Subject: Small racing quadcopter with live video, for next season

Hello,

We sell drones and accessories to hobby beginners, and we need a ducted micro FPV quadcopter: four shrouded rotors and a forward camera, flown through goggles. Our customers race it through hoops at home, so it will hit walls, furniture and people's legs. The rotor tips must never be the first thing to touch. We plan on 100,000 a year, made under contract and sold under our name.

It should sit on a palm: no more than 95 x 95 mm and 65 mm tall, and no more than 45 g ready to fly. We want 4.8 minutes of hover on a charge. Our chargers suit single 3.7 V lithium cells. The battery must come out and go back by hand, without tools, and it has to pass IEC 62133-2.

The remote we already sell works at 2.4 GHz, and our goggles receive analogue video on the usual eight-channel 5.8 GHz band. The pilot sets the camera by hand anywhere from level to 30 degrees up, and it must stay there in flight.

People are not gentle. Allow for a 20 N finger on the camera from behind, from the side or on the lens, and for a hand that pushes or pulls the battery with 30 N. Use is indoors, 5 to 35 °C, including humid summers.

The factory cost should stay under 18 US dollars, without the remote and goggles. That is tight for a flying camera, so please let it steer you.

The maker will be an ordinary consumer-electronics contractor, with machining, metal stamping, die casting, plastic and rubber moulding, board assembly, converting, printing and packing, and the usual suppliers of motors, cells, radio modules and fasteners.

Regards,
Product manager

---

## What 45 g and 4.8 minutes allow

I budget 36 g, but the pieces as drawn come to about 40 g, so I check lift there. Each rotor must then hold 10 g in hover. For racing I want at least 1.5 times the weight at full throttle.

A 300 mAh cell stores 0.3 x 3.7 = 1.11 Wh. At 36 g and 13 W in hover that is 5.1 minutes to empty, so the power budget has little room. At 40 g, hover takes 13 x (40/36)^1.5 = 15 W and lasts only 4.4 minutes. The hover time is therefore missed.

A 350 mAh cell adds 50/300 of the present cell's 7.5 g, or 1.3 g, and its 5 mm longer pack about 0.4 g, for 41.7 g. Hover then takes 13 x (41.7/36)^1.5 = 16.2 W and lasts 0.35 x 3.7 x 60/16.2 = 4.8 minutes to empty, with nothing in hand. Full throttle lifts only 60/41.7 = 1.4 times the weight. So the larger cell also needs 1.7 g taken out elsewhere, which brings back 40 g and gives 4.4 x 350/300 = 5.1 minutes.

Before release I have to work out where the frame and canopy can spare that without weakening the cradle or the feet. The longer pack must also not burden the rear motors, which already hover close to their rating. The model has neither the larger cell nor the saving yet.

The handling cases are 20 N on the camera and 30 N on the battery, with the nylon damp.

## Choices weighed

| Question | Alternative | Why it loses | Chosen |
|---|---|---|---|
| Rotor size | 36.4 mm propellers, which fill 95 mm | For the same thrust, torque grows with diameter: 1.33 x 36.4/31.4 = 1.54 A in hover at 40 g, on a motor rated 1.4 A | 31.4 mm |
| Drive | Brushless motors | Six power switches a motor instead of one: 24 against 4, which the cost aim rules out | Brushed, direct |
| Drive | Brushed with gears | Adds a gear pair, a shaft and bearings at every rotor | Brushed, direct |
| Battery place | Flat between the ducts | The cell's corners lie 17.7 mm from a rotor axis, inside the 18.8 mm lip. Spreading the rotors to 95 mm clears them, but the cell then takes the flight board's room | Under the ducts |
| Camera hold | Notched detents | They give steps, and the brief asks for any angle | Friction rings |

The rotors stand 47.4 mm apart and each duct is 37.6 mm over its lip, so the aircraft is 85 mm square. The propeller runs in a 33 mm throat with 0.8 mm at the tip. The blades sit wholly below the rim, so the lip meets the wall first.

## Torque at each rotor

The motor is a 7 x 16.5 mm coreless type: 19,000 rpm/V, 0.55 ohm, 0.5 mN m per ampere.

- **Hover:** 1.2 A gives 0.6 mN m at 36 g, and 1.33 A gives 0.67 at 40 g, against 0.7 rated. That is close, so the motors' heat after a full hover at 40 g is to be measured.
- **Full throttle:** 2 A gives 1.0 mN m, its peak. With 2.9 V left at the motor, speed is (2.9 - 2 x 0.55) x 19,000 = 34,000 rpm.
- **Thrust:** I estimate 17 g at 36,000 rpm, hence 17 x (34/36)² = 15 g here. Four give 60 g, or 1.5 times 40 g, with no margin on an estimate, so thrust is to be measured before the motor is settled.
- **Cell:** four motors and the video draw 8.3 A. The cell gives 30 x 0.3 = 9 A.

Two bronze bushes in each motor carry the shaft. The firmware limits each motor to 2 A and stops all four if one jams.

## One frame for ducts, motors and battery

Separate ducts would need joints exactly where crashes load them. One PA6 moulding holds the ducts, motor holders, board seats, battery cradle and feet. Everything is shaped for a straight pull, which keeps slides out of the largest mould.

Each motor drops in from above until it stands on its holder's floor. The bore clears the 7 mm can, and crush ribs at 6.84 mm grip it. The 0.16 mm of interference is there because damp, warm nylon grows; I expect about half to remain. Two slanted vanes and one deep arm tie each holder to its duct. At the closest, the blades pass about 1.3 mm above them.

## A battery that connects as it slides home

The pack enters from the rear on two skids and under two rails. A narrow spine on its lid passes between the rear ducts and carries the socket to a header under the flight board. Pushing the pack home is also the power switch, which saves buying one.

A tongue under the tray holds it. Its barb stands 0.7 mm deep in front of the cradle's floor. Under a 30 N pull the tongue carries 30 N about 1.27 mm off its centre: 30 x 1.27/2.06 + 30/9.3 = 22 MPa. That moment turns the barb further down, so pulling does not release it. A thumb lifts the tongue's end.

The pack has its own protection board, with a cell monitor, switches and a resettable fuse, so the cell is also guarded off the aircraft.

## A camera that stays where it is put

The camera turns between two ears on shoulder screws. An O-ring at each side is squeezed from 1.2 to 0.96 mm. I expect about 20 mN m from the pair, to be measured.

A finger behind the camera's top makes 20 x 6.5 = 130 mN m, so the rings must slip. Posts in the canopy then stop the camera at level, and ramps stop it at 30 degrees. From the side, one ear may take most of the 20 N. Alone, 8.5 mm above the crown, its 7.4 x 2.4 mm root would see 170/7.1 = 24 MPa, against about 60 at yield for polycarbonate. That leaves out the root's sharp corner and the roll from a push at the camera's top, so both must be worked out before the ear's thickness is settled.

The canopy's scalloped edges sit on the duct lips, and two sprung tabs snap over pegs on the frame. No screws are needed there.

## Wires and radio

At 8.3 A the pack's 0.08 ohm leaves about 3.0 V, below the 3.3 V that camera and transmitter need. The video board therefore steps the voltage up and then regulates it. The 5.8 GHz transmitter is a bought, shielded module.

Motor leads rise beside the can and run in a channel under the deep arm, held by a hook and two pinch ribs, to plugs below the flight board. All four sockets have plus on pin 1; motors are bought wired for each direction. The camera lead has a loop for the tilt.

## Materials and processes

At 100,000 a year, moulds cost little per piece.

| Piece | Material | Process and what it asks |
|---|---|---|
| Frame | PA6 | Injection moulded, straight pull, drafted ribs |
| Propellers, two hands | PA6 | Injection moulded, thin tough blades |
| Canopy | PC | Injection moulded, four side slides |
| Camera housing | PC | Injection moulded, two side slides |
| Camera back | PC | Injection moulded, straight pull |
| Battery tray | PA6 | Injection moulded, one slide above the tongue |
| Battery lid | PA6 | Injection moulded, ultrasonically welded on |
| Three boards | FR4 | Etched, placed, reflowed |
| Barometer foam, cell pad | Foam | Die cut, self-adhesive |
| Motors, camera module, cell, transmitter, connectors, screws, O-rings | Various | Bought |

## Building and mending it

1. Press the motors into the frame, sorted by lead colour.
2. Screw down the flight board and plug in the motors from below.
3. Build the camera, hang it in the canopy, mate its plug, then screw in the video board.
4. Plug in the video supply and snap the canopy on.
5. Press on the propellers, each hand on its diagonal.
6. Weld the pack and slide it in.

Propellers pull off by hand, a fingernail frees the canopy, and motors unplug. The welded pack is replaced whole.

## Check against the brief

| Target | Verdict |
|---|---|
| 95 x 95 x 65 mm | Met: 85 x 85 x 55 mm, about 56 mm tall with the camera tilted |
| 45 g | Met on estimate: about 40 g as drawn against 36 g budgeted, and 41.7 g if the larger cell comes without a saving |
| 4.8 min hover | Missed at the 40 g drawn, with 4.4 min. The larger cell and 1.7 g less elsewhere would give 5.1 min to empty, still a thin margin, and that hover is to be timed |
| Single 3.7 V cell | Met; the fit of your chargers' plugs in the pack's socket is to be checked |
| Tool-free battery | Met: the 2.2 mm gap above the tongue lets a thumb lift the 0.7 mm barb clear |
| IEC 62133-2 | To be tested |
| 2.4 GHz remote, 5.8 GHz goggles | Bands met; links to be tested |
| Tilt 0 to 30 degrees | Travel met; hold to be tested |
| Rotor tips guarded | Met at the sides; the ducts are open above and below, where fingers can reach the blades. Micro quadcopters are commonly sold that way, but before release the blades must be shown not to cut a dummy finger at full speed, and the manual must have the pack pulled before anyone touches a rotor |
| Hits on walls, furniture and legs | Not shown: whether the ducts keep clear of the blade tips, 0.8 mm away, is to be worked out, then crash tested |
| 20 N on the camera | To be tested; one ear alone at 24 MPa from the side |
| 30 N on the battery | Push and pull to be tested; tongue at 22 MPa in a pull |
| 5 to 35 °C, humid | To be tested |
| 18 dollars | Not costed: parts and moulds must be priced before release; served by brushed motors, the one-piece frame and the snap-on canopy |

These weak spots stay open:

- The cradle may buckle near a 46 N pull, only 1.5 times the load. A damp frame is to be pulled, and the cradle's 1.3 mm walls thickened if they bow at 30 N.
- About 3.4 N sideways on a foot could close the gap under the blades. That is about nine times the aircraft's weight, but a hard landing can reach it, so the vanes and arm must be made stiffer.
- The video board may run 50 K above still air, or at 85 °C in a 35 °C room. Its parts' ratings must be compared with that, and copper or airflow added if they fall short.
- The four motor plugs are alike. A swapped plug answers the wrong channel, so the final test must run each rotor alone.

design.py (build123d, millimetres) builds the pieces and their assembly, and ends with product, the parts list, where each made piece names the folder of its shop programs. Its other words: bodies: what moves as one, the first standing still; joins: how the copies of a body hold; joints: a tree, each at 0 in the pose drawn; holds_by: the pair that keeps a setting, or hand, or load; stops: copies that meet at the end of a range; cables: drawn only; order: each copy with the way it comes from, and how far; show: about six seconds of the product at work; yearly: how many are made in a year; spec: the ratings, loads, sizes and flows of such a product; drives: what moves each axis; balances: it walks, flies, swims or balances. Part 1 of 2:

FILE: design.py
"""Ducted micro FPV quadcopter: four direct-drive rotors, a tilting camera and a slide-in battery.

The nose points to -y. Frame, canopy, boards and battery share one origin, in the middle of
the plane of the duct rims; the camera's pieces have theirs on the tilt axis.
"""
from functools import cache
from math import cos, hypot, radians, sin, sqrt, tan

from build123d import *


# ---- Layout
SPAN, HEIGHT = 85, 55
PITCH = 47.4  # rotor to rotor
ARM = PITCH / 2
PIVOT_Z = 16  # tilt axis above the rims
CAM_W, CAM_D, CAM_H = 17.6, 10.2, 15
RIM = HEIGHT - CAM_H / 2 - PIVOT_Z  # rims above the floor
DRAFT = 0.7
SLOPE = tan(radians(DRAFT))
CORNERS = [(1, -1), (-1, -1), (-1, 1), (1, 1)]  # front left, front right, rear right, rear left
BLADE_ANGLE = -50

# ---- Ducts
LIP_R, BEAD_R, FLARE_R = SPAN / 2 - ARM, 0.55, 4.5
THROAT_R, DUCT_BOTTOM, DUCT_WALL = 16.5, -8.4, 0.9
STRUT_TOP = -6.5
VANE_ANGLES, VANE_T, VANE_H, VANE_LEAN = (0, -120), 1, 2.3, 1.1
VANE_ENDS = [(3.8, STRUT_TOP), (THROAT_R + 0.5, -5.9)]  # radius and top: the vanes rise toward the duct, and stay clear of the blades
GUSSET_L, GUSSET_W, GUSSET_TOP = 0.9, (2.2, 3), -4.9  # flares from the vane into the duct's wall, outside the blades' sweep
ARM_ANGLE, ARM_W, ARM_BOTTOM = 123, 2.7, -9.1
BOX_END, BOX_W, BOX_BOTTOM = 10, 4.2, -9.4
BOX_WINDOW = (5, 8.2, 2.4)  # from, to, width
CLIP_AT, CLIP_L, CLIP_BOTTOM = 7, 1.9, -10.6  # hook for the leads, under the window
CLIP_T, CLIP_TIP = 0.7, -0.75
CHANNEL_W, CHANNEL_TOP = 1.4, -7.7  # lead channel under the arm
PINCH_AT, PINCH_W, PINCH_D = 15, 1.1, 0.8  # two ribs in the channel grip the pair of leads

# ---- Motors: coreless 0716 with a 1 mm shaft
MOTOR_D, MOTOR_L, MOTOR_TOP = 7, 16.5, -6.4
SHAFT_D, SHAFT_OUT = 1, 4.9
CAN_T, CAP_H = 0.3, 2
MAGNET_D, MAGNET_L, BUSH_D, BUSH_L = 4.9, 11, 2.2, 1.6
WINDING_OD, WINDING_ID, COMMUTATOR_D = 6.1, 5.3, 1.6
LEAD_D, LEAD_GAP, LEAD_BEND = 0.6, 0.6, 1.85  # 28 AWG

# ---- Motor holders
HOLDER_D, HOLDER_BORE, RIB_BORE = 8.9, MOTOR_D + 0.1, MOTOR_D - 0.16
GRIP_RIB_W, COLLAR_RIBS, LEG_RIBS, LEG_RIB_H = 1.1, (34, 146, 214, 326), (90, 270), 3  # straight crush ribs
COLLAR_BOTTOM, LEG_W = -13.7, 4.8
HOLDER_FLOOR, FLOOR_T = MOTOR_TOP - MOTOR_L, 0.8
NOTCH_R, NOTCH_W = -0.4, (1.6, 5)  # a flared notch in the floor gathers the leads
FOOT_D, FIN_T, FOOT_HEEL, FOOT_TOE = 2, 1.3, (3.3, 220), (1.6, 285)  # the foot makes up the height; its ends as radius and angle

# ---- Propellers
PROP_R, HUB_D, HUB_Z, HUB_BOTTOM, HUB_WALL = 15.7, 7, -1.1, -5.7, 0.7
PROP_BORE, PROP_BOSS, PROP_BOSS_Z = SHAFT_D + 0.02, 2.6, -5.3  # the boss ends inside the skirt, clear of the motor's bush
SPLINE_D, SPLINE_W, SPLINE_L = SHAFT_D - 0.06, 0.2, 2.5  # three crush ribs alone grip the shaft
BLADE_T, BLADE_EDGE, CAMBER = 0.62, 0.5, 0.06
# station along the blade; leading edge across and up; trailing edge across and up
BLADE = [(1.6, 2.2, -1.0, -1.8, -4.9), (4.5, 3.4, -0.7, -1.8, -4.9), (7.4, 3.8, -1.0, -1.8, -4.7),
         (10.3, 3.4, -1.7, -1.8, -4.5), (13.2, 2.6, -2.3, -1.8, -4.2), (16.1, 1.8, -2.6, -1.8, -4.0)]

# ---- Middle of the frame
SEAT, RIB_T, BOSS_D, BOSS_H = -4, 0.9, 3.4, 0.8
SIDE_BOSS_X, END_BOSS_Y = 19.4, 17
SCREW_SEATS = [(0, -END_BOSS_Y), (SIDE_BOSS_X, 0), (-SIDE_BOSS_X, 0)]
BRIDGE_BOTTOM = -7.5  # the side bridges and their bosses end above the motor plugs
REAR_BAR_W, LOCATOR_D, GUIDE_PLAY = 1.3, 1.5, 0.2  # a cheek at each end of the rear bar guides the battery's spine
TIE_Y, TIE_T = 21.2, 1.2  # a deep rib ties the rear ducts where they are closest
BEAM_X, BEAM_END, CRADLE_GAP, CRADLE_T, CRADLE_WALL = 12.1, 12.5, 0.15, 1.4, 1.3
CRADLE_Y, STAY_Y = (4.6, 8.6), (-1.5, 11.6)  # a wall's edges, and where its two stays meet the beam
BAR_Y, BAR_X = (9, 14), (4.5, 5.8)  # front and rear edge of the floor's middle, which takes the latch, and their half lengths
SKID_X, SKID_Y = 9.1, (6.3, 10.1)  # two ribs on the floor carry the pack
RAIL_X, RAIL_T, RAIL_Y, RAIL_RAMP = 9.7, 1, (-8.2, 3.8), (2.2, 0.6)  # rails over the lid's edges, with a lead-in
STOP_X, STOP_L, STOP_BOTTOM = 8.8, 8, -10.6

# ---- Screws: thread-forming, for plastics
SCREW_D, SCREW_PITCH, LEAD_IN = 1.4, 0.45, 0.3
PILOT_PA, PILOT_PC = 1.15, 1.2
BOARD_SCREW_L, BOARD_HEAD_D, BOARD_HEAD_H = 5, 3, 0.7
PIVOT_HEAD_D, PIVOT_HEAD_H, PIVOT_KEY = 3.8, 0.7, 1.3
PIVOT_THREAD_L, SHOULDER_D, SHOULDER_L = 2.8, 2, 1.2

# ---- Canopy
WALL = 1.1
CROWN = [(-24.8, 1.1), (-22.8, 3), (-20.2, 4.5), (-17.5, 5.6), (-14.5, 6.5), (-11.5, 7.1), (-7.5, 7.6), (0, 7.9),
         (8, 8), (13, 7.8), (16.5, 7.4), (19.3, 6.6), (22, 4.7), (24.2, 1.5)]  # side view: y, z
FLANK_X, FLANK_R, FLANK_LEAN = 16.9, 42, 0.85  # each flank is part of a cone
SCALLOP_R, SCALLOP_LEAN = 17.55, 0.02
DISH, DISH_BEVEL, DISH_LAND, DISH_END = 0.4, 1, 0.15, 19.5
VENT_W, VENT_L = 8.6, 0.7
GRIP_COUNT, GRIP_PITCH, GRIP_W, GRIP_Y = 9, 1.05, 0.6, (15, 18.5)
WING_X, WING_GAP, TAB_T, TAB_BOTTOM = 23.2, 0.35, 1.1, -5.6
COVE = 1.2
RIM_SEAT = 0.2  # the scallops' lower edges are hollowed to the lips, which locate the canopy all round
PEG_W, PEG_TOP, PEG_OUT = 1.5, -2.9, 0.2  # the frame's pegs stand through slots in the tabs
SLOT_W, SLOT_TOP, SLOT_BOTTOM = PEG_W + 0.1, -2.7, -4.5
# A wing bends at its root, so the slot's sill rises 0.7 as it spreads. The peg's square catch lies above that path.
# The sill then springs against a steep flank under it, which draws the canopy down on the rims
CATCH_X, CATCH_Z, PEG_FLANK, PEG_DRAW = 22.6, -3.6, 16, 0.12
LEDGE_X, LEDGE_W, LEDGE_Z = WING_X - TAB_T - 0.1, 5, -5  # shoulder behind each tab
BRIDGE_X = LEDGE_X - 0.7  # outer face of the frame's side bridge
TROUGH_R = 10.7
EAR_IN, EAR_OUT, EAR_W, EAR_ROOT = 9.2, 11.4, 7.2, 4
KEYHOLE_D, KEYHOLE_W, EAR_WEB = 4.2, 3.2, 1.5
PIVOT_HOLE = SHOULDER_D + 0.2
EAR_LEAD_IN = (1.1, 0.4)  # round the inner edge of each ear

# ---- Camera
CAM_R, LENS_HOLE, STRIP_Y = 1, 12, 1
LENS_D, LENS_FRONT, LENS_L, GLASS_D = 10, -8.7, 3.4, 8.4
LENS_THREAD, LENS_HOLDER_D = 8, 11.6  # M8 x 0.5 lens mount
LENS_NOTCH_W, LENS_NOTCH_DEPTH = 1, 0.6
SENSOR_W, SENSOR_H, SENSOR_Y = 15, 12.4, 1.8
CAM_RIB_X, CAM_RIB_H, POCKET_PAD = 6.1, 3, (0.6, 7.3)
CAM_SCREWS, CAM_BOSS_D, BACK_GAP = [(side * 6, side * 4.7) for side in (1, -1)], 3.3, 0.1
TILT = 30
TILT_STOP_X, TILT_STOP_T, TILT_POST_L = 7.1, 1.2, 3.6
LEAD_WINDOW_W, LEAD_WINDOW_Y, LEAD_NOTCH_W = 5.6, -3, 4
RING_BORE, RING_CORD, RING_SQUEEZE, RING_POCKET_D = 3, 1.2, 0.2, 6.1  # O-ring 3 x 1.2
SPIGOT_D, SADDLE_PLAY = RING_BORE + 0.2, 0.1  # the spigot stretches the ring, and lands in a saddle in the ear
RING_COLLAR_D, RING_COLLAR_X = 7.1, EAR_IN - 0.22
RING_FLOOR, SPIGOT_X = EAR_IN - RING_CORD * (1 - RING_SQUEEZE), EAR_IN + EAR_WEB - SHOULDER_L

# ---- Boards
PCB_T, PCB_HOLE = 0.8, 1.7
FLIGHT_Z, FLIGHT_X, FLIGHT_Y, FLIGHT_SCALLOP = SEAT + BOSS_H, 21.4, 19.5, 19.5
MOTOR_SOCKET_AT, POWER_SOCKET_AT = (14.7, 3.3), (-3, 11.3)  # middle of the row of pins
BARO_AT, BARO, FOAM_SIZE, FOAM_T = (5.5, 6.6), (2.5, 2, 0.95), 5, 3
VIDEO_Z, VIDEO_BOSSES = 0.4, [(side * 8.2, -7.4) for side in (1, -1)]
VIDEO_PILOT_L = BOARD_SCREW_L - PCB_T + 0.55
VIDEO_EDGE = [(8.8, 3.1), (8.8, -3.4), (10.4, -5), (10.4, -9.3), (6.4, -14.8), (5.2, -17.4)]  # the left half
TRANSMITTER_AT, TRANSMITTER = (0, -8.9), (11, 11, 2.2)
CAMERA_SOCKET_AT = (0, 0.25)
VIDEO_SUPPLY_PADS, VIDEO_AERIAL_PAD, RADIO_AERIAL_PAD = [(4.8, 1.6), (7.4, 1.6)], (-3.4, -16), (-9.4, -7.2)
PICO, PICO_OFFSET = (4.25, 3.2, 4.2), 0.45  # Molex PicoBlade 53047-0210 socket; its body lies off the row of pins
PICO_PLUG, PICO_PITCH = (3.25, 2.2, 4.4), 1.25
SH, SH_OFFSET = (5, 4.25, 2.9), 0.45  # JST SH SM03B socket; its body lies off the middle of its lands
SH_PLUG, SH_PITCH = (4, 4.6, 1.9), 1
PLUG_GRIP = 0.04

# ---- Battery
CELL, TERRACE, SWELLING = (20, 25, 8), (3.7, 3), 1  # 802025 pouch cell; length and height of its sealed end
CELL_PLAY = (1, 1.6)  # at the seam; the floor still takes the largest cell, 20.5 x 26
PACK_WALL, PACK_R, PACK_FRONT, PACK_TOP = 0.7, 1.6, -8.9, DUCT_BOTTOM - 0.1
PACK_W, PACK_L = (size + play + 2 * PACK_WALL for size, play in zip(CELL, CELL_PLAY))
PACK_REAR, NOSE = PACK_FRONT + PACK_L, (1.2, 0.4)
WELD_STOCK, WELD_DEPTH, WELD_LEAD_IN = 0.2, 0.7, 0.3  # shear joint: interference a side, and the depth that melts
SEAM = PACK_TOP - PACK_WALL
PACK_BOTTOM = SEAM - SWELLING - CELL[2] - PACK_WALL
PACK_Y = PACK_FRONT + PACK_L / 2
SPINE_W, SPINE_FRONT, SPINE_REAR, SPINE_TOP = 10.8, -3.4, 17.2, -5.1
GUARD_W, GUARD_L, GUARD_Z = 9, 18.8, -8.9  # protection board
GUARD_Y = (SPINE_FRONT + SPINE_REAR) / 2
CELL_PADS = [(2.2, 14.7), (-2.2, 14.7)]
PAD_SIZE, PAD_R, PAD_T, PAD_Y = (8, 12), 1, 2, 6
LATCH_W, LATCH_T, LATCH_GAP, LATCH_ROOT, LATCH_END = 7, 1.3, 2.2, 3.4, 21  # a tongue under the tray; the thumb presses its end
LATCH_Z = PACK_BOTTOM - LATCH_GAP - LATCH_T
CRADLE_FLOOR = LATCH_Z - 0.25
CATCH_GRIP, CATCH_L, CATCH_PLAY = 0.7, 3, 0.25
THUMB_RIBS, THUMB_PITCH, THUMB_H = 3, 1.8, 0.5
POLE_PITCH, POLE_D, POLE_Z = 2, 0.8, -7  # two-pole battery connector at 2.0 mm pitch
HEADER, HEADER_Y = (5.2, 3.4, 4.8), SPINE_FRONT - 2
RECEPTACLE, POLE_LEAD_IN = (4.6, 5.6, 2.2), 0.5

LOW = (Align.CENTER, Align.CENTER, Align.MIN)
HIGH = (Align.CENTER, Align.CENTER, Align.MAX)


def polar(centre, radius, angle):
    return centre[0] + radius * cos(radians(angle)), centre[1] + radius * sin(radians(angle))


def drafted(width, length, z_wide, z_narrow, at=(0, 0), radius=0):
    """A block that is width x length at z_wide and tapers by the draft toward z_narrow."""
    less = abs(z_narrow - z_wide) * SLOPE
    with BuildPart() as block:
        for z, inset in ((z_wide, 0), (z_narrow, less)):
            with BuildSketch(Plane.XY.offset(z)), Locations(at):
                if radius:
                    RectangleRounded(width - 2 * inset, length - 2 * inset, radius - inset)
                else:
                    Rectangle(width - 2 * inset, length - 2 * inset)
        loft(ruled=True)
    return block.part


def post(diameter, z_wide, z_narrow, at=(0, 0)):
    """A round boss or core pin that tapers by the draft toward z_narrow."""
    way = 1 if z_narrow > z_wide else -1
    height = abs(z_narrow - z_wide)
    return Solid.make_cone(diameter / 2, diameter / 2 - height * SLOPE, height, Plane((*at, z_wide), z_dir=(0, 0, way)))


def turned(*outline):
    """A solid of revolution about z, from its outline in radius and height."""
    with BuildPart() as piece:
        with BuildSketch(Plane.XZ):
            Polygon(*outline, align=None)
        revolve(axis=Axis.Z)
    return piece.part


def ring(outside, bore, height):
    with BuildPart() as piece:
        with BuildSketch():
            Circle(outside / 2)
            Circle(bore / 2, mode=Mode.SUBTRACT)
        extrude(amount=height)
    return piece.part


def in_four_corners(shape):
    """The front left duct's shape, mirrored to all four."""
    front_left = shape.moved(Location((ARM, -ARM, 0)))
    front = [front_left, front_left.mirror(Plane.YZ)]
    return front + [half.mirror(Plane.XZ) for half in front]


# ================================================================ Frame
@cache
def duct_core():
    """All that lies inside the middle of a duct's wall, up to the widest line of its lip."""
    with BuildPart() as core:
        with BuildSketch(Plane.XZ):
            middle = THROAT_R + 0.6
            Polygon((0, -RIM - 20), (middle, -RIM - 20), (middle, -3.2), (middle + 0.4, -1.7), (LIP_R - BEAD_R, -BEAD_R),
                    (LIP_R - BEAD_R, 1), (0, 1), align=None)
        revolve(axis=Axis.Z)
    return core.part


@cache
def between_lips():
    """The room above the board's seat that the lips leave free."""
    with BuildPart() as room:
        with Locations((0, 0, SEAT)):
            Box(PITCH + 4, PITCH + 4, 6, align=LOW)
        with Locations([(sx * ARM, sy * ARM, SEAT) for sx, sy in CORNERS]):
            Cone(LIP_R + 0.4, LIP_R + 0.1, 6, align=LOW, mode=Mode.SUBTRACT)
    return room.part


def foot():
    """A peg with a round toe, which slides rather than digs in, and a fin that ties it to one of the holder's legs."""
    heel, toe = (Vector(polar((0, 0), *end)) for end in (FOOT_HEEL, FOOT_TOE))
    top = HOLDER_FLOOR - FLOOR_T
    with BuildPart() as peg:
        add(post(FOOT_D, top, -RIM, (toe.X, toe.Y)))
        fillet(peg.edges().sort_by(Axis.Z)[0], FOOT_D / 2 - 0.2)
        for z, share, thick in ((top, 1, FIN_T), (1.5 - RIM, 0.05, FIN_T - 0.2)):
            with BuildSketch(Plane.XY.offset(z)):
                SlotCenterPoint(toe + (heel - toe) * share / 2, toe, thick)
        loft(ruled=True)
    return peg.part


def gusset_top():
    """Radius and height of a gusset's top, at the vane and inside the duct's wall."""
    reach, vane_top = VANE_ENDS[1]
    return (THROAT_R - GUSSET_L, vane_top), (reach, GUSSET_TOP)


def box_window():
    """The window in an arm's box, down to the lead hook; the arm lies along x."""
    start, end, width = BOX_WINDOW
    return drafted(end - start, width, STRUT_TOP, CLIP_BOTTOM + CLIP_T, ((start + end) / 2, 0))


def lead_hook():
    """Hangs from one wall of the box and reaches under the leads, which are pushed in past its tip one by one."""
    back, top = BOX_W / 2 - 0.05, CLIP_BOTTOM + CLIP_T
    with BuildPart() as hook:
        with BuildSketch(Plane.YZ.offset(CLIP_AT)):
            Polygon((back, BOX_BOTTOM), (0, BOX_BOTTOM), (0, top), (CLIP_TIP, top), (CLIP_TIP, top - 0.4), (CLIP_TIP + LEAD_IN, CLIP_BOTTOM),
                    (back - 0.03, CLIP_BOTTOM), align=None)
        extrude(amount=CLIP_L / 2, both=True)
    return hook.part


def lead_channel():
    """Runs up the collar and along the underside of the arm."""
    with BuildPart() as channel:
        add(drafted(LIP_R - 2, CHANNEL_W + 0.1, COLLAR_BOTTOM, CHANNEL_TOP, (LIP_R / 2 + 1, 0)))
        with Locations((PINCH_AT, 0, CHANNEL_TOP)), GridLocations(0, PINCH_W + PINCH_D, 1, 2):
            Cone(PINCH_D / 2 - 0.1, PINCH_D / 2, CHANNEL_TOP - ARM_BOTTOM, align=HIGH, mode=Mode.SUBTRACT)
    return channel.part


@cache
def pod():
    """One duct with its vanes, lead arm, motor holder and foot, about its own axis."""
    bead = (LIP_R - BEAD_R, -BEAD_R)
    under, over = polar(bead, BEAD_R, -40), polar(bead, BEAD_R, 135)
    outer, inner = polar(under, FLARE_R, -40), polar(over, FLARE_R, -45)
    holder_r, floor_bottom = HOLDER_D / 2, HOLDER_FLOOR - FLOOR_T
    reach = THROAT_R + 0.5
    with BuildPart() as p:
        # Duct with a bell mouth and a rolled lip
        with BuildSketch(Plane.XZ):
            with BuildLine():
                neck, mouth = polar(outer, FLARE_R, 178), polar(inner, FLARE_R, 178)
                ThreePointArc(neck, polar(outer, FLARE_R, 160), under)
                ThreePointArc(under, polar(bead, BEAD_R, 45), over)
                ThreePointArc(over, polar(inner, FLARE_R, 155), mouth)
                Polyline(mouth, (THROAT_R, STRUT_TOP), (THROAT_R + 0.1, DUCT_BOTTOM), (THROAT_R + 0.1 + DUCT_WALL, DUCT_BOTTOM), neck)
            make_face()
        revolve(axis=Axis.Z)
        # Holder: a collar, two legs, a floor and a foot
        add(post(HOLDER_D, STRUT_TOP, COLLAR_BOTTOM))
        add((post(HOLDER_D, STRUT_TOP, floor_bottom) & drafted(LEG_W, 2 * HOLDER_D, STRUT_TOP, floor_bottom)).rotate(Axis.Z, ARM_ANGLE))
        with Locations((0, 0, floor_bottom)):
            Cylinder(RIB_BORE / 2 - 0.02, FLOOR_T, align=LOW)
        add(foot())
        # Two slanted vanes, each with a gusset at the duct
        for angle in VANE_ANGLES:
            for r, top in VANE_ENDS:
                with BuildSketch(Plane.YZ.rotated((0, 0, angle)).offset(r)):
                    Polygon(*[(lean * VANE_LEAN / 2 + side * VANE_T / 2, top - drop) for lean, side, drop in
                              ((1, -1, VANE_H), (1, 1, VANE_H), (-1, 1, 0), (-1, -1, 0))], align=None)
            loft(ruled=True)
            for (r, top), width in zip(gusset_top(), GUSSET_W):
                with BuildSketch(Plane.YZ.rotated((0, 0, angle)).offset(r)):
                    half, bottom = width / 2, DUCT_BOTTOM + 0.05
                    Polygon((-half, bottom), (half, bottom), (half + 0.05, top), (-half - 0.05, top), align=None)
            loft(ruled=True)
        # Deep arm with its lead channel, its windowed box and the hook under the window
        arm_parts = [drafted(reach + 0.3 - BOX_END + 1, ARM_W, STRUT_TOP, ARM_BOTTOM, ((reach + 0.3 + BOX_END - 1) / 2, 0)),
                     drafted(BOX_END - holder_r + 0.8, BOX_W, STRUT_TOP, BOX_BOTTOM, ((BOX_END + holder_r - 0.8) / 2, 0))]
        add([part.rotate(Axis.Z, ARM_ANGLE) for part in arm_parts])
        add(lead_channel().rotate(Axis.Z, ARM_ANGLE), mode=Mode.SUBTRACT)
        add(lead_hook().rotate(Axis.Z, ARM_ANGLE))
        add(box_window().rotate(Axis.Z, ARM_ANGLE), mode=Mode.SUBTRACT)
        # Motor seat with a lead-in, and the notch for the leads
        add(motor_seat(), mode=Mode.SUBTRACT)
        with BuildSketch(Plane.XY.rotated((0, 0, ARM_ANGLE)).offset(floor_bottom)):
            throat, mouth = (width / 2 for width in NOTCH_W)
            Polygon((NOTCH_R, -throat), (MOTOR_D / 2, -mouth), (MOTOR_D / 2, mouth), (NOTCH_R, throat), align=None)
        extrude(amount=FLOOR_T, mode=Mode.SUBTRACT)
    return p.part


def grip_rib(top):
    """A straight rib from the holder's floor up to top, where it has a lead-in."""
    face, back = RIB_BORE / 2, HOLDER_BORE / 2 + 0.4
    with BuildPart() as rib:
        with BuildSketch(Plane.XZ):
            Polygon((face, HOLDER_FLOOR), (back, HOLDER_FLOOR), (back, top), (back - 0.1, top), (face, top - 0.7), align=None)
        extrude(amount=GRIP_RIB_W / 2, both=True)
    return rib.part


@cache
def motor_seat():
    """The holder's drafted bore clears the can. Four ribs in the collar and two at the floor grip it."""
    r, depth = HOLDER_BORE / 2, STRUT_TOP - HOLDER_FLOOR
    with BuildPart() as seat:
        with Locations((0, 0, HOLDER_FLOOR)):
            Cone(r, r + depth * tan(radians(0.55)), depth, align=LOW)
        for top, angles in ((STRUT_TOP, COLLAR_RIBS), (HOLDER_FLOOR + LEG_RIB_H, LEG_RIBS)):
            add([grip_rib(top).rotate(Axis.Z, ARM_ANGLE + angle) for angle in angles], mode=Mode.SUBTRACT)
    return seat.part


@cache
def cradle_room():
    """The room between the cradle's walls, from its floor up to the board's seat."""
    front, rear = CRADLE_Y[0] - 0.4, BAR_Y[1] + 0.6
    with BuildPart() as room:
        add(drafted(PACK_W + 2 * CRADLE_GAP + 2 * (SEAT - SEAM) * SLOPE, rear - front, SEAT, CRADLE_FLOOR, (0, (front + rear) / 2)))
        with Locations((ARM, ARM, SEAT), (-ARM, ARM, SEAT)):
            Cone(LIP_R + 0.65, LIP_R + 0.4, SEAT - CRADLE_FLOOR, align=HIGH, mode=Mode.SUBTRACT)
    return room.part


def rail_room():
    """The room above the rails."""
    front, rear = RAIL_Y
    return drafted(2 * BEAM_X - CRADLE_WALL + 0.1, rear - front + 0.3, SEAT, DUCT_BOTTOM + RAIL_T, (0, (front + rear) / 2))


@cache
def cradle_half():
    """The left beam with the wall and its stays, half of the floor, the rib that carries the pack and the rail over it."""
    (front, heel), (fore, aft) = CRADLE_Y, STAY_Y
    bottom, wall = CRADLE_FLOOR - CRADLE_T, PACK_W / 2
    with BuildPart() as half:
        # The beam runs from duct to duct; the stays carry a pull on the latch up into it
        with BuildSketch(Plane.YZ.offset(BEAM_X)):
            Polygon((-BEAM_END, 0), (-BEAM_END, DUCT_BOTTOM), (fore, DUCT_BOTTOM), (front + 0.3, CRADLE_FLOOR), (heel - 0.3, CRADLE_FLOOR),
                    (aft, DUCT_BOTTOM), (BEAM_END, DUCT_BOTTOM), (BEAM_END, 0), align=None)
        extrude(amount=CRADLE_WALL, both=True)
        add(drafted(CRADLE_WALL, 3 * BEAM_END, -BEAD_R, CRADLE_FLOOR, (BEAM_X, 0)), mode=Mode.INTERSECT)
        add(drafted(CRADLE_WALL + 0.8, heel - front + 0.4, SEAT, bottom, (BEAM_X - 0.42, (front + heel) / 2)))
        add(cradle_room(), mode=Mode.SUBTRACT)
        # The floor's middle is swept back toward the latch's thumb end
        with BuildSketch(Plane.XY.offset(bottom)):
            Polygon((0, BAR_Y[0]), (BAR_X[0], BAR_Y[0]), (wall, front + 0.1), (wall, heel), (BAR_X[1], BAR_Y[1]), (0, BAR_Y[1]), align=None)
        extrude(amount=CRADLE_T)
        with BuildSketch(Plane.YZ.offset(SKID_X)):
            (start, end), top = SKID_Y, PACK_BOTTOM - CRADLE_GAP
            Polygon((start, CRADLE_FLOOR), (end, CRADLE_FLOOR), (end - 0.05, top - 0.5), (end - 0.8, top), (start + 0.05, top), align=None)
        add(extrude(amount=RIB_T, both=True, mode=Mode.PRIVATE) & drafted(RIB_T, 2 * aft, CRADLE_FLOOR, top, (SKID_X, 0)))
    with BuildPart() as rail:
        with BuildSketch(Plane.YZ.offset(RAIL_X)):
            (start, end), (run, rise) = RAIL_Y, RAIL_RAMP
            Polygon((start, DUCT_BOTTOM), (end - run, DUCT_BOTTOM), (end, DUCT_BOTTOM + rise), (end, SEAT), (start, SEAT), align=None)
        extrude(amount=BEAM_X - RAIL_X)
        add(rail_room(), mode=Mode.SUBTRACT)
    return [half.part, rail.part]


def canopy_peg():
    """The left peg on its shoulder. Its top leads the tab over it."""
    with BuildPart() as peg:
        with BuildSketch(Plane.XZ):
            root, top = BRIDGE_X - 0.4, SEAT + LEAD_IN
            Polygon((root, LEDGE_Z), (LEDGE_X, LEDGE_Z), (LEDGE_X, top - LEAD_IN), (LEDGE_X - LEAD_IN, top), (root, top), align=None)
        extrude(amount=LEDGE_W / 2, both=True)
        with BuildSketch(Plane.XZ):
            root, tip = FLIGHT_X + 0.15, WING_X + PEG_OUT
            flank = [(CATCH_X + PEG_DRAW + (z - SLOT_BOTTOM) * tan(radians(PEG_FLANK)), z) for z in (LEDGE_Z, CATCH_Z)]
            Polygon((root, LEDGE_Z), *flank, (tip, CATCH_Z), (tip, CATCH_Z + 0.2), (tip - 0.55, PEG_TOP), (root, PEG_TOP), align=None)
        extrude(amount=PEG_W / 2, both=True)
    return peg.part


def pilot(diameter, mouth, way, depth):
    """A screw's pilot hole with its lead-in."""
    r = diameter / 2
    return Plane(mouth, z_dir=way) * turned((0, 0), (r + 0.15, 0), (r, LEAD_IN), (r, depth), (0, depth))


def board_pilots():
    return [pilot(PILOT_PA, (*at, FLIGHT_Z), (0, 0, -1), FLIGHT_Z - DUCT_BOTTOM) for at in SCREW_SEATS]


@cache
def make_frame():
    with BuildPart() as middle:
        # The battery's two stops reach down from the front ducts
        face = PACK_FRONT - (PACK_TOP + BEAD_R) * SLOPE
        add([drafted(RIB_T + 0.2, STOP_L, -BEAD_R, STOP_BOTTOM, (side * STOP_X, face - STOP_L / 2)) for side in (1, -1)])
        with BuildSketch(Plane.YZ):
            Polygon((face - 1.5, STOP_BOTTOM), (face - 4.5, DUCT_BOTTOM), (face - STOP_L, DUCT_BOTTOM), (face - STOP_L, STOP_BOTTOM), align=None)
        extrude(amount=BEAM_X, both=True, mode=Mode.SUBTRACT)
        # Stops, bridges, beams, cradle and rear ribs rise to the lips where they meet the ducts
        for side in (1, -1):
            add(drafted(RIB_T, 15, -BEAD_R, BRIDGE_BOTTOM, (side * (BRIDGE_X - RIB_T / 2), 0)))
            add(drafted(4, REAR_BAR_W, -BEAD_R, DUCT_BOTTOM, (side * (SPINE_W / 2 + GUIDE_PLAY + 1.9), END_BOSS_Y), REAR_BAR_W / 2 - 0.05))
        add([*cradle_half(), *(part.mirror(Plane.YZ) for part in cradle_half())])
        add(drafted(18, RIB_T, -BEAD_R, DUCT_BOTTOM, (0, -END_BOSS_Y)))
        add(drafted(20, REAR_BAR_W, -BEAD_R, SPINE_TOP + 0.2, (0, END_BOSS_Y)))
        add(drafted(16, TIE_T, -BEAD_R, SPINE_TOP + 0.2, (0, TIE_Y)))
        add(between_lips(), mode=Mode.SUBTRACT)
        add(drafted(2 * (ARM - LIP_R) + 1, TIE_T - 0.1, SEAT, -BEAD_R, (0, TIE_Y)))
        add(in_four_corners(duct_core()), mode=Mode.SUBTRACT)
        # Board bosses and the locating pin
        add([post(BOSS_D, SEAT, BRIDGE_BOTTOM if x else DUCT_BOTTOM, (x, y)) for x, y in SCREW_SEATS])
        add(post(BOSS_D, SEAT, SPINE_TOP + 0.2, (0, END_BOSS_Y)))
        add([post(BOSS_D, SEAT, FLIGHT_Z, at) for at in [*SCREW_SEATS, (0, END_BOSS_Y)]])
        add(post(LOCATOR_D, FLIGHT_Z, FLIGHT_Z + PCB_T + 0.5, (0, END_BOSS_Y)))
        chamfer(middle.edges().filter_by(lambda edge: abs(edge.center().Z - (FLIGHT_Z + PCB_T + 0.5)) < 0.01 and abs(edge.center().X) < 1), LEAD_IN)
        add([canopy_peg(), canopy_peg().mirror(Plane.YZ)])
        add(board_pilots(), mode=Mode.SUBTRACT)
    with BuildPart() as frame:
        add(in_four_corners(pod()))
        add(middle.part)
    return frame.part


# ================================================================ Propellers
def blade_line(row, share):
    """A point of a blade section's camber line: share 0 is the trailing edge, 1 the leading edge."""
    _, lead_y, lead_z, trail_y, trail_z = row
    arch = 4 * CAMBER * (lead_y - trail_y) * share * (1 - share)
    return trail_y + (lead_y - trail_y) * share, trail_z + (lead_z - trail_z) * share + arch


@cache
def hub_room():
    """The cored underside of the hub, and the ribbed bore for the shaft."""
    r, top = HUB_D / 2 - HUB_WALL, MOTOR_TOP + SHAFT_OUT
    with BuildPart() as room:
        with BuildSketch(Plane.XZ):
            with BuildLine():
                Polyline((PROP_BOSS / 2 + 0.1, HUB_Z + 2.1), (PROP_BOSS / 2, PROP_BOSS_Z), (PROP_BORE / 2 + 0.25, PROP_BOSS_Z), (PROP_BORE / 2, PROP_BOSS_Z + 0.35),
                         (PROP_BORE / 2, top), (0, top), (0, HUB_BOTTOM), (r + 0.05, HUB_BOTTOM), (r - 0.05, HUB_Z + 0.3))
                RadiusArc((r - 0.05, HUB_Z + 0.3), (PROP_BOSS / 2 + 0.1, HUB_Z + 2.1), -r)
            make_face()
        revolve(axis=Axis.Z)
        with BuildSketch(Plane.XY.offset(top)), PolarLocations(SPLINE_D / 2, 3, start_angle=30):
            Rectangle(SPLINE_W, SPLINE_W, align=(Align.MIN, Align.CENTER))
        extrude(amount=-SPLINE_L, mode=Mode.SUBTRACT)
    return room.part


@cache
def make_propeller_ccw():
    with BuildPart() as blade:
        for row in BLADE:
            steep = hypot(row[1] - row[3], row[2] - row[4]) / (row[1] - row[3])
            half = [BLADE_EDGE / 2, BLADE_T * steep / 2, BLADE_EDGE / 2]
            line = [blade_line(row, share) for share in (0, 0.5, 1)]
            upper, lower = ([(y, z + way * h) for (y, z), h in zip(line, half)] for way in (1, -1))
            with BuildSketch(Plane.YZ.offset(row[0])):
                with BuildLine():
                    Spline(upper)
                    Line(upper[2], lower[2])
                    Spline(lower[::-1])
                    Line(lower[0], upper[0])
                make_face()
        loft()
        Cylinder(PROP_R, 20, mode=Mode.INTERSECT)
    with BuildPart() as prop:
        with BuildSketch(Plane.XZ):
            with BuildLine():
                r = HUB_D / 2
                shoulder = polar((0, HUB_Z), r, 1)
                Polyline((0, HUB_Z + r), (0, HUB_BOTTOM), (r + 0.05, HUB_BOTTOM), shoulder)
                RadiusArc(shoulder, (0, HUB_Z + r), -r)
            make_face()
        revolve(axis=Axis.Z)
        with PolarLocations(0, 4):
            add(blade.part)
        add(hub_room(), mode=Mode.SUBTRACT)
    return prop.part


def make_propeller_cw():
    with BuildPart() as prop:
        add(make_propeller_ccw().mirror(Plane.XZ))
    return prop.part


# ================================================================ Canopy
@cache
def crown_line():
    return Edge.make_spline([Vector(0, y, z) for y, z in CROWN])


@cache
def crown_z(y):
    low, high = 0, 1
    for _ in range(24):
        mid = (low + high) / 2
        low, high = (mid, high) if crown_line().position_at(mid).Y < y else (low, mid)
    return crown_line().position_at(low).Z


def crown_half_width(y):
    """Where the crown meets a flank or a scallop."""
    z = crown_z(y)
    flank = FLANK_X - FLANK_R + sqrt((FLANK_R - FLANK_LEAN * z) ** 2 - y * y)
    scallop = (SCALLOP_R + SCALLOP_LEAN * z) ** 2 - (ARM - abs(y)) ** 2
    return min(flank, ARM - sqrt(scallop)) if scallop > 0 else flank


@cache
def canopy_body(wall=0):
    """The canopy's outer body; with a wall, the room inside it."""
    drop = wall + DISH if wall else 0
    spots = [(crown_line().position_at(k / 16), crown_line().tangent_at(k / 16)) for k in range(17)]
    line = [(p.Y + drop * t.Z, p.Z - drop * t.Y) for p, t in spots] if wall else CROWN
    base = -2 if wall else -RIM_SEAT
    foot_r = FLANK_R - wall * hypot(1, FLANK_LEAN)
    with BuildPart() as body:
        with BuildSketch(Plane.YZ):
            with BuildLine():
                Spline(line)
                Polyline(line[-1], (line[-1][0] + 0.05, base), (line[0][0] - 0.05, base), line[0])
            make_face()
        extrude(amount=FLANK_X + 3, both=True)
        for side in (1, -1):
            with Locations(Location((side * (FLANK_X - FLANK_R), 0, -3), (0, 0, 90 + side * 90))):
                Cone(foot_r + 3 * FLANK_LEAN, foot_r - 10 * FLANK_LEAN, 13, align=LOW, mode=Mode.INTERSECT)
        for sx, sy in CORNERS:
            with Locations(Location((sx * ARM, sy * ARM, -3), (0, 0, 90 - sx * 90))):
                Cone(SCALLOP_R + wall - 3 * SCALLOP_LEAN, SCALLOP_R + wall + 10 * SCALLOP_LEAN, 13, align=LOW, mode=Mode.SUBTRACT)
    return body.part


def lip_beads():
    return in_four_corners(Solid.make_torus(LIP_R - BEAD_R, BEAD_R, Plane((0, 0, -BEAD_R))))


def trough(radius, half_width):
    """The hollow under the camera, round about the tilt axis."""
    return Solid.make_cylinder(radius, 2 * half_width, Plane((-half_width, 0, PIVOT_Z), x_dir=(0, 0, 1), z_dir=(1, 0, 0)))


@cache
def canopy_room():
    with BuildPart() as room:
        add(canopy_body(WALL))
        add(trough(TROUGH_R + WALL, WING_X), mode=Mode.SUBTRACT)
    return room.part


@cache
def pivot_recess():
    """Keyhole recess and pivot hole in the left ear."""
    with BuildPart() as recess:
        with BuildSketch(Plane.YZ.offset(EAR_IN + EAR_WEB)), Locations((0, PIVOT_Z)):
            Circle(KEYHOLE_D / 2)
            Rectangle(KEYHOLE_W, EAR_W, align=(Align.CENTER, Align.MIN))
        extrude(amount=3)
        with BuildSketch(Plane.YZ.offset(EAR_IN)), Locations((0, PIVOT_Z)):
            Circle(PIVOT_HOLE / 2)
        extrude(amount=EAR_WEB)
        with Locations(Plane((EAR_IN + EAR_WEB, 0, PIVOT_Z), z_dir=(-1, 0, 0))):
            Cone(PIVOT_HOLE / 2 + LEAD_IN, PIVOT_HOLE / 2, LEAD_IN, align=LOW)
    return recess.part


@cache
def ear_entry():
    """Inside the left ear: the lead-in for the friction ring, and the groove that ends in a saddle for the camera's spigot."""
    r, floor = (SPIGOT_D + SADDLE_PLAY) / 2, SPIGOT_X + SADDLE_PLAY
    with BuildPart() as entry:
        with BuildSketch(Plane.YZ.offset(EAR_IN - 0.2)):
            with BuildLine():
                ThreePointArc((-r, PIVOT_Z), (0, PIVOT_Z - r), (r, PIVOT_Z))
                Polyline((r, PIVOT_Z), (r + LEAD_IN, PIVOT_Z + EAR_W), (-r - LEAD_IN, PIVOT_Z + EAR_W), (-r, PIVOT_Z))
            make_face()
        extrude(amount=EAR_WEB)
        split(bisect_by=Plane((floor, 0, PIVOT_Z), z_dir=(-1, 0, SLOPE)))
        with BuildSketch(Plane.XY.offset(PIVOT_Z)):
            (run, depth), rim = EAR_LEAD_IN, EAR_W / 2 + 0.1
            Polygon((EAR_IN - 0.05, rim - run - 0.15), (EAR_IN + depth, rim), (EAR_IN - 0.05, rim), align=None)
        revolve(axis=Axis((0, 0, PIVOT_Z), (1, 0, 0)), revolution_arc=180)
    return entry.part


def tab_groove():
    """Inside the left tab: the peg's way up to the slot. It leaves a sill with a lead-in under the slot."""
    inside = WING_X - TAB_T - 0.3
    with BuildPart() as groove:
        with BuildSketch(Plane.XZ):
            Polygon((inside, TAB_BOTTOM), (CATCH_X + 0.15, TAB_BOTTOM), (CATCH_X, TAB_BOTTOM + LEAD_IN), (CATCH_X, SLOT_TOP), (inside, SLOT_TOP), align=None)
        extrude(amount=SLOT_W / 2, both=True)
    return groove.part


def tab_slot():
    with BuildPart() as slot:
        with BuildSketch(Plane.YZ.offset(CATCH_X)), Locations((0, SLOT_TOP)):
            Rectangle(SLOT_W, SLOT_TOP - SLOT_BOTTOM, align=(Align.CENTER, Align.MAX))
        extrude(amount=TAB_T)
    return slot.part


def video_pilots():
    return [pilot(PILOT_PC, (*at, VIDEO_Z + PCB_T), (0, 0, 1), VIDEO_PILOT_L) for at in VIDEO_BOSSES]


def under_camera(y, tilt):
    """Where a point of the camera's underside lies, in y and z, at that tilt."""
    z, turn = (CAM_D / 2 - y) * SLOPE - CAM_H / 2, radians(tilt)
    return y * cos(turn) + z * sin(turn), PIVOT_Z + z * cos(turn) - y * sin(turn)


@cache
def tilt_stops():
    """The left pair: the camera's rear edge meets a post when level, and its underside a ramp when tilted right up."""
    rear, foot, top = CAM_D / 2, PIVOT_Z - TROUGH_R - 0.3, PIVOT_Z - CAM_H / 2 + 1
    with BuildPart() as stops:
        with BuildSketch(Plane.YZ.offset(TILT_STOP_X)):
            crest, end = (under_camera(rear + past, TILT + 0.5) for past in (-1.8, 2.5))
            Polygon((crest[0] - 0.9, foot), (end[0], foot), end, crest, (crest[0] - 0.6, crest[1]), align=None)
            Polygon((rear, foot), (rear + TILT_POST_L, foot), (rear + WALL, top), (rear + 0.05, top), align=None)
        extrude(amount=TILT_STOP_T, both=True)
        add(drafted(TILT_STOP_T + 0.1, 2 * TROUGH_R, foot, PIVOT_Z, (TILT_STOP_X, 0)), mode=Mode.INTERSECT)
        add(trough(TROUGH_R + 0.3, WING_X), mode=Mode.INTERSECT)
    return stops.part


@cache
def canopy_windows():
    """The window for the camera's lead, and the vent at the tail."""
    with BuildPart() as windows:
        with BuildSketch(Plane.XY.offset(3)):
            with Locations((0, CAM_D / 2)):
                Rectangle(LEAD_WINDOW_W, CAM_D / 2 - LEAD_WINDOW_Y, align=(Align.CENTER, Align.MAX))
            with Locations((0, DISH_END - 0.05)):
                Rectangle(VENT_W, VENT_L, align=(Align.CENTER, Align.MAX))
        extrude(amount=5)
    return windows.part


@cache
def make_canopy():
    with BuildPart() as dish:
        stations = [CROWN[0][0] + (DISH_END - CROWN[0][0]) * k / 14 for k in range(15)]
        for y in [stations[0] - 0.3, *stations[1:]]:
            z, w = crown_z(y) - (0.3 if y < CROWN[0][0] else 0), crown_half_width(y) - DISH_LAND
            with BuildSketch(Plane.XZ.offset(-y)):
                Polygon((DISH_BEVEL - w, z - DISH), (w - DISH_BEVEL, z - DISH), (w + DISH_BEVEL, z + DISH), (-w - DISH_BEVEL, z + DISH), align=None)
        loft()
    with BuildPart() as ear:
        with BuildSketch(Plane.YZ.offset(EAR_IN - 1)):
            with BuildLine():
                r, spread = EAR_W / 2, (PIVOT_Z - EAR_ROOT) * SLOPE
                ThreePointArc((r, PIVOT_Z), (0, PIVOT_Z + r), (-r, PIVOT_Z))
                Polyline((-r, PIVOT_Z), (-r - spread, EAR_ROOT), (r + spread, EAR_ROOT), (r, PIVOT_Z))
            make_face()
        extrude(amount=4)
        with BuildSketch(Plane.XZ):
            top, lean = PIVOT_Z + EAR_W, EAR_W * SLOPE
            Polygon((EAR_IN - 1, EAR_ROOT), (EAR_OUT + spread, EAR_ROOT), (EAR_OUT - lean, top), (EAR_IN - 1, top), align=None)
        extrude(amount=EAR_W, both=True, mode=Mode.INTERSECT)
    with BuildPart() as gap:
        # The room between the ears, down to the trough
        with BuildSketch(Plane.XZ):
            low, high = EAR_IN - TROUGH_R * SLOPE, EAR_IN + TROUGH_R * SLOPE
            Polygon((-low, PIVOT_Z - TROUGH_R), (low, PIVOT_Z - TROUGH_R), (high, PIVOT_Z + TROUGH_R), (-high, PIVOT_Z + TROUGH_R), align=None)
        extrude(amount=TROUGH_R + 1, both=True)
        add(trough(TROUGH_R - 0.01, WING_X), mode=Mode.INTERSECT)
    with BuildPart() as wing:
        # Wing, the cove that blends it into the flank, and its tab
        with BuildSketch(Plane.XZ):
            tab_in = WING_X - TAB_T
            Polygon((FLANK_X - 3, -WALL), (tab_in - 0.1, -WALL), (tab_in, TAB_BOTTOM + 0.4), (tab_in + 0.2, TAB_BOTTOM), (WING_X, TAB_BOTTOM),
                    (WING_X, 0), (FLANK_X - 3, 0), align=None)
        extrude(amount=9, both=True)
        with BuildSketch(Plane.XZ):
            with BuildLine():
                up = (FLANK_X - COVE * FLANK_LEAN * 0.7, COVE * 0.7)
                RadiusArc(up, (FLANK_X + COVE, 0), -4 * COVE)
                Polyline((FLANK_X + COVE, 0), (FLANK_X - 1, 0), (up[0] - 0.3, up[1] + 0.05), up)
            make_face()
        add(revolve(axis=Axis((FLANK_X - FLANK_R, 0, 0), (0, 0, 1)), revolution_arc=24, mode=Mode.PRIVATE).rotate(Axis((FLANK_X - FLANK_R, 0, 0), (0, 0, 1)), -12))
        with Locations((ARM, ARM, 0), (ARM, -ARM, 0)):
            Cylinder(LIP_R + WING_GAP, 20, mode=Mode.SUBTRACT)
        # The tab springs over the frame's peg; a fingernail under its edge lifts it off again
        add([tab_groove(), tab_slot()], mode=Mode.SUBTRACT)
    with BuildPart() as canopy:
        add(canopy_body())
        add([dish.part, *lip_beads()], mode=Mode.SUBTRACT)
        # Grip ribs at the tail
        start, end = GRIP_Y
        for k in range(GRIP_COUNT):
            with BuildSketch(Plane.YZ.offset((k - (GRIP_COUNT - 1) / 2) * GRIP_PITCH)):
                with BuildLine():
                    mid = (start + end) / 2
                    ridge = [(start, crown_z(start) - DISH + 0.08), (mid, crown_z(mid) - DISH + 0.22), (end, crown_z(end) - DISH + 0.25)]
                    ThreePointArc(ridge)
                    Polyline(ridge[2], (end, ridge[2][1] - 0.6), (start, ridge[0][1] - 0.5), ridge[0])
                make_face()
            extrude(amount=GRIP_W / 2, both=True)
        add([ear.part, ear.part.mirror(Plane.YZ), wing.part, wing.part.mirror(Plane.YZ)])
        add([gap.part, canopy_room()], mode=Mode.SUBTRACT)
        for cut in (ear_entry(), pivot_recess()):
            add([cut, cut.mirror(Plane.YZ)], mode=Mode.SUBTRACT)
        add(canopy_windows(), mode=Mode.SUBTRACT)
        add([tilt_stops(), tilt_stops().mirror(Plane.YZ)])
        # Bosses for the video board
        add([post(BOSS_D, crown_z(at[1]) - DISH - 0.6, VIDEO_Z + PCB_T, at) for at in VIDEO_BOSSES])
        add(video_pilots(), mode=Mode.SUBTRACT)
    return canopy.part


# ================================================================ Camera
def along_y(shape):
    """Turns a shape that was built along z to lie along y."""
    return shape.rotate(Axis.X, -90)


@cache
def housing_room():
    return along_y(drafted(CAM_W - 2 * WALL, CAM_H - 2 * WALL, CAM_D / 2, WALL - CAM_D / 2))


def housing_notches():
    """One in the top for the back's tongue, one in the bottom for the lead."""
    return [along_y(drafted(CAM_W - 2 * WALL, 2 * (WALL + 2 * BACK_GAP), CAM_D / 2, STRIP_Y, (0, -CAM_H / 2))),
            along_y(drafted(LEAD_NOTCH_W, 4, CAM_D / 2, SENSOR_Y + PCB_T, (0, CAM_H / 2)))]


def pivot_pilot():
    return pilot(PILOT_PC, (SPIGOT_X, 0, 0), (-1, 0, 0), SPIGOT_X - CAM_RIB_X + 0.1)


def ring_pocket():
    return Plane.YZ.offset(RING_FLOOR) * ring(RING_POCKET_D, SPIGOT_D, 2 * WALL)


def back_pilots():
    return [pilot(PILOT_PC, (x, SENSOR_Y, z), (0, -1, 0), SENSOR_Y + CAM_D / 2 - WALL - 0.2) for x, z in CAM_SCREWS]

@cache
def make_camera_housing():
    spigot = SPIGOT_X - RING_FLOOR
    with BuildPart() as housing:
        add(along_y(drafted(CAM_W, CAM_H, CAM_D / 2, -CAM_D / 2)))
        fillet(housing.edges().filter_by(lambda edge: edge.center().Y < CAM_D / 2 - 1), CAM_R)
        add(housing_room(), mode=Mode.SUBTRACT)
        for side, (x, z) in zip((1, -1), CAM_SCREWS):
            # A rib takes the pivot screw, a corner boss the back's screw; both seat the sensor board
            width = CAM_W / 2 - WALL / 2 - CAM_RIB_X
            add(along_y(drafted(width, CAM_RIB_H, WALL - CAM_D / 2, SENSOR_Y, (side * (CAM_RIB_X + width / 2), 0))))
            add(along_y(drafted(2 * POCKET_PAD[0], POCKET_PAD[1], WALL - CAM_D / 2, SENSOR_Y, (side * (CAM_W / 2 - WALL), 0))))  # backs the ring's pocket
            add(along_y(drafted(CAM_BOSS_D + 0.8, CAM_BOSS_D + 0.8, WALL - CAM_D / 2, SENSOR_Y, (x + side * 0.4, -z - side * 0.4), CAM_BOSS_D / 2)))
            # A collar deepens the ring's pocket; the spigot carries the ring and seats the screw's shoulder
            with Locations(Plane((side * RING_FLOOR, 0, 0), z_dir=(side, 0, 0))):
                Cylinder(RING_COLLAR_D / 2, RING_COLLAR_X - RING_FLOOR, align=LOW)
                add(turned((0, 0), (SPIGOT_D / 2, 0), (SPIGOT_D / 2, spigot - 0.2), (SPIGOT_D / 2 - 0.2, spigot), (0, spigot)))
        with BuildSketch(Plane.XZ.offset(CAM_D / 2)):
            Circle(LENS_HOLE / 2)
        extrude(amount=-WALL, mode=Mode.SUBTRACT)
        left = [pivot_pilot(), ring_pocket()]
        add([*housing_notches(), *back_pilots(), *left, *(cut.mirror(Plane.YZ) for cut in left)], mode=Mode.SUBTRACT)
    return housing.part


@cache
def make_camera_back():
    rear, inner, board = CAM_D / 2, CAM_D / 2 - WALL, SENSOR_Y + PCB_T
    half_w, half_h, notch = CAM_W / 2 - WALL - BACK_GAP - 0.05, CAM_H / 2 - WALL - BACK_GAP, BOARD_HEAD_D + 0.4
    with BuildPart() as back:
        # Plate, notched at two corners for the screws' heads
        with BuildSketch(Plane.XZ.offset(-rear)):
            with Locations((0, CAM_H / 2)):
                Rectangle(2 * half_w, CAM_H / 2 + half_h, align=(Align.CENTER, Align.MAX))
            with Locations(CAM_SCREWS):
                Rectangle(notch, notch, mode=Mode.SUBTRACT)
        extrude(amount=WALL)
        # The tongue closes the notch in the housing's top
        add(along_y(drafted(2 * half_w, WALL + BACK_GAP, inner, STRIP_Y + BACK_GAP, (0, (WALL + BACK_GAP - CAM_H) / 2))))
        # Two pads clamp the sensor board on the housing's bosses
        with BuildSketch(Plane.XZ.offset(-inner)):
            for side, (x, z) in zip((1, -1), CAM_SCREWS):
                reach = notch / 2 + WALL
                with Locations((x - side * reach, z - side * reach)):
                    Rectangle(half_w - abs(x) + reach, half_h - abs(z) + reach, align=Align.MIN if side > 0 else Align.MAX)
            with Locations(CAM_SCREWS):
                Circle(PCB_HOLE / 2, mode=Mode.SUBTRACT)
        extrude(amount=inner - board)
    return back.part


def make_lens_barrel():
    r = LENS_D / 2
    with BuildPart() as barrel:
        with BuildSketch():
            Polygon((GLASS_D / 2, LENS_FRONT + 0.5), (GLASS_D / 2 - 0.3, LENS_FRONT + 0.4), (GLASS_D / 2 - 0.3, LENS_FRONT + 0.2), (r - 0.5, LENS_FRONT + 0.2),
                    (r - 0.4, LENS_FRONT), (r - 0.15, LENS_FRONT), (r, LENS_FRONT + 0.15),
                    (r, LENS_FRONT + LENS_L), (LENS_THREAD / 2, LENS_FRONT + LENS_L), (LENS_THREAD / 2, 0), (0, 0), (0, LENS_FRONT + 2.2),
                    (1.2, LENS_FRONT + 2.2), (1.2, LENS_FRONT + 1.7), (2.4, LENS_FRONT + 1.5), (2.4, LENS_FRONT + 1.2), (3.3, LENS_FRONT + 1.2),
                    (3.3, LENS_FRONT + 0.9), (GLASS_D / 2, LENS_FRONT + 0.9), align=None)
        revolve(axis=Axis.Y)
    return barrel.part


def make_lens_glass():
    with BuildPart() as glass:
        with BuildSketch():
            with BuildLine():
                Polyline((GLASS_D / 2, LENS_FRONT + 0.5), (GLASS_D / 2, LENS_FRONT + 0.9), (0, LENS_FRONT + 0.9), (0, LENS_FRONT - 0.1))
                TangentArc((0, LENS_FRONT - 0.1), (GLASS_D / 2, LENS_FRONT + 0.5), tangent=(1, 0))
            make_face()
        revolve(axis=Axis.Y)
    return glass.part


def make_lens_holder():
    with BuildPart() as holder:
        with BuildSketch(Plane.XZ.offset(-SENSOR_Y)):
            Circle(LENS_HOLDER_D / 2)
            Circle(LENS_THREAD / 2, mode=Mode.SUBTRACT)
        extrude(amount=SENSOR_Y + CAM_D / 2 - 0.7)
        with BuildSketch(holder.faces().sort_by(Axis.Y)[0]), PolarLocations(LENS_HOLDER_D / 2, 4):
            Rectangle(LENS_HOLDER_D - LENS_D + 0.6, LENS_NOTCH_W)
        extrude(amount=-LENS_NOTCH_DEPTH, mode=Mode.SUBTRACT)
    return holder.part


def make_sensor_board():
    with BuildPart() as board:
        with BuildSketch(Plane.XZ.offset(-SENSOR_Y)):
            RectangleRounded(SENSOR_W, SENSOR_H, 0.6)
            with Locations(CAM_SCREWS):
                Circle(PCB_HOLE / 2, mode=Mode.SUBTRACT)
        extrude(amount=-PCB_T)
        with Locations((0, SENSOR_Y, 0)):
            Box(5, 0.8, 4.4, align=(Align.CENTER, Align.MAX, Align.CENTER))  # image sensor
        with Locations((0, SENSOR_Y + PCB_T, 2)):
            Box(5, 0.8, 5, align=(Align.CENTER, Align.MIN, Align.CENTER))  # video processor
        with Locations((0, SENSOR_Y + PCB_T, -3.6)):
            Box(4, 1.3, 1.6, align=(Align.CENTER, Align.MIN, Align.CENTER))  # lead terminal
    return board.part


# ================================================================ Motor, about the middle of its front face
def make_motor_can():
    r, neck, bottom = MOTOR_D / 2, BUSH_D / 2, 0.5 - MOTOR_L
    return turned((neck, 0), (neck, -MAGNET_L - 1), (neck + CAN_T, -MAGNET_L - 1), (neck + CAN_T, -CAN_T), (r - CAN_T, -CAN_T),
                  (r - CAN_T, bottom), (r, bottom), (r, -0.25), (r - 0.25, 0))


def make_motor_magnet():
    return ring(MAGNET_D, BUSH_D + 2 * CAN_T, MAGNET_L)


def make_motor_bush():
    return ring(BUSH_D, SHAFT_D + 0.03, BUSH_L)


def make_motor_cap():
    r, bottom = MOTOR_D / 2, -MOTOR_L
    with BuildPart() as cap:
        add(turned((0, bottom), (r - 0.3, bottom), (r - 0.05, bottom + 0.3), (r - 0.05, bottom + 0.5), (r - CAN_T, bottom + 0.5),
                   (r - CAN_T, bottom + CAP_H), (r - 1, bottom + CAP_H), (r - 1, bottom + 0.8), (0, bottom + 0.8)))
        with Locations([(0, side * (COMMUTATOR_D / 2 + 0.1), bottom + 1.5) for side in (1, -1)]):
            Box(2 * r - 1.6, 0.15, 0.6)  # brushes
    return cap.part


def make_motor_shaft():
    r, bottom = SHAFT_D / 2, 0.85 - MOTOR_L
    return turned((0, bottom), (r, bottom), (r, SHAFT_OUT - 0.15), (r - 0.15, SHAFT_OUT), (0, SHAFT_OUT))


def make_motor_winding():
    plate, bottom = CAP_H + 0.5 - MOTOR_L, 1.05 - MOTOR_L
    return turned((SHAFT_D / 2, bottom), (COMMUTATOR_D / 2, bottom), (COMMUTATOR_D / 2, plate), (WINDING_OD / 2, plate), (WINDING_OD / 2, -1),
                  (WINDING_ID / 2, -1), (WINDING_ID / 2, plate + 1), (BUSH_D / 2, plate + 1), (BUSH_D / 2, -MAGNET_L - 1.05), (SHAFT_D / 2, -MAGNET_L - 1.05))


# ================================================================ Screws, rings and pads
def make_pivot_screw():
    with BuildPart() as screw:
        Cylinder(PIVOT_HEAD_D / 2, PIVOT_HEAD_H, align=LOW)
        chamfer(screw.edges().sort_by(Axis.Z)[-1], 0.12)
        Cylinder(SHOULDER_D / 2, SHOULDER_L, align=HIGH)
        Cylinder(SCREW_D / 2, SHOULDER_L + PIVOT_THREAD_L, align=HIGH)
        with BuildSketch(Plane.XY.offset(PIVOT_HEAD_H)):
            RegularPolygon(PIVOT_KEY / 2, 6, major_radius=False)
        extrude(amount=-0.65, mode=Mode.SUBTRACT)
    return screw.part


def make_board_screw():
    with BuildPart() as screw:
        Cylinder(BOARD_HEAD_D / 2, BOARD_HEAD_H, align=LOW)
        fillet(screw.edges().sort_by(Axis.Z)[-1], 0.35)
        Cylinder(SCREW_D / 2, BOARD_SCREW_L, align=HIGH)
        with BuildSketch(Plane.XY.offset(BOARD_HEAD_H)):
            Rectangle(1.6, 0.4)
            Rectangle(0.4, 1.6)
        extrude(amount=-0.5, mode=Mode.SUBTRACT)
    return screw.part


def make_friction_ring():
    with BuildPart() as o_ring:
        Torus((RING_BORE + RING_CORD) / 2, RING_CORD / 2)
    return o_ring.part


def make_barometer():
    with BuildPart() as sensor:
        Box(*BARO, align=LOW)
    return sensor.part


def make_barometer_foam():
    with BuildPart() as foam:
        Box(FOAM_SIZE, FOAM_SIZE, FOAM_T, align=LOW)
    return foam.part


def make_cell_pad():
    with BuildPart() as pad:
        with BuildSketch():
            RectangleRounded(*PAD_SIZE, PAD_R)
        extrude(amount=PAD_T)
    return pad.part


# ================================================================ Boards and their connectors
def make_flight_board():
    with BuildPart() as board:
        with BuildSketch():
            Rectangle(2 * FLIGHT_X, 2 * FLIGHT_Y)
            with GridLocations(PITCH, PITCH, 2, 2):
                Circle(FLIGHT_SCALLOP, mode=Mode.SUBTRACT)
            with Locations(*SCREW_SEATS, (0, END_BOSS_Y)):
                Circle(PCB_HOLE / 2, mode=Mode.SUBTRACT)
        extrude(amount=PCB_T)
    return board.part


def make_video_board():
    with BuildPart() as board:
        with BuildSketch():
            Polygon(*VIDEO_EDGE[::-1], *[(-x, y) for x, y in VIDEO_EDGE], align=None)
            with Locations(VIDEO_BOSSES):
                Circle(PCB_HOLE / 2, mode=Mode.SUBTRACT)
        extrude(amount=PCB_T)
    return board.part


def make_protection_board():
    with BuildPart() as board:
        with BuildSketch(), Locations((0, GUARD_Y)):
            Rectangle(GUARD_W, GUARD_L)
        extrude(amount=PCB_T)
    return board.part


def make_transmitter():
    width, length, height = TRANSMITTER
    with BuildPart() as module:
        Box(width, length, 0.6, align=LOW)
        Box(width - 0.8, length - 0.8, height, align=LOW)  # shield
        chamfer(module.faces().sort_by(Axis.Z)[-1].edges(), 0.2)
    return module.part
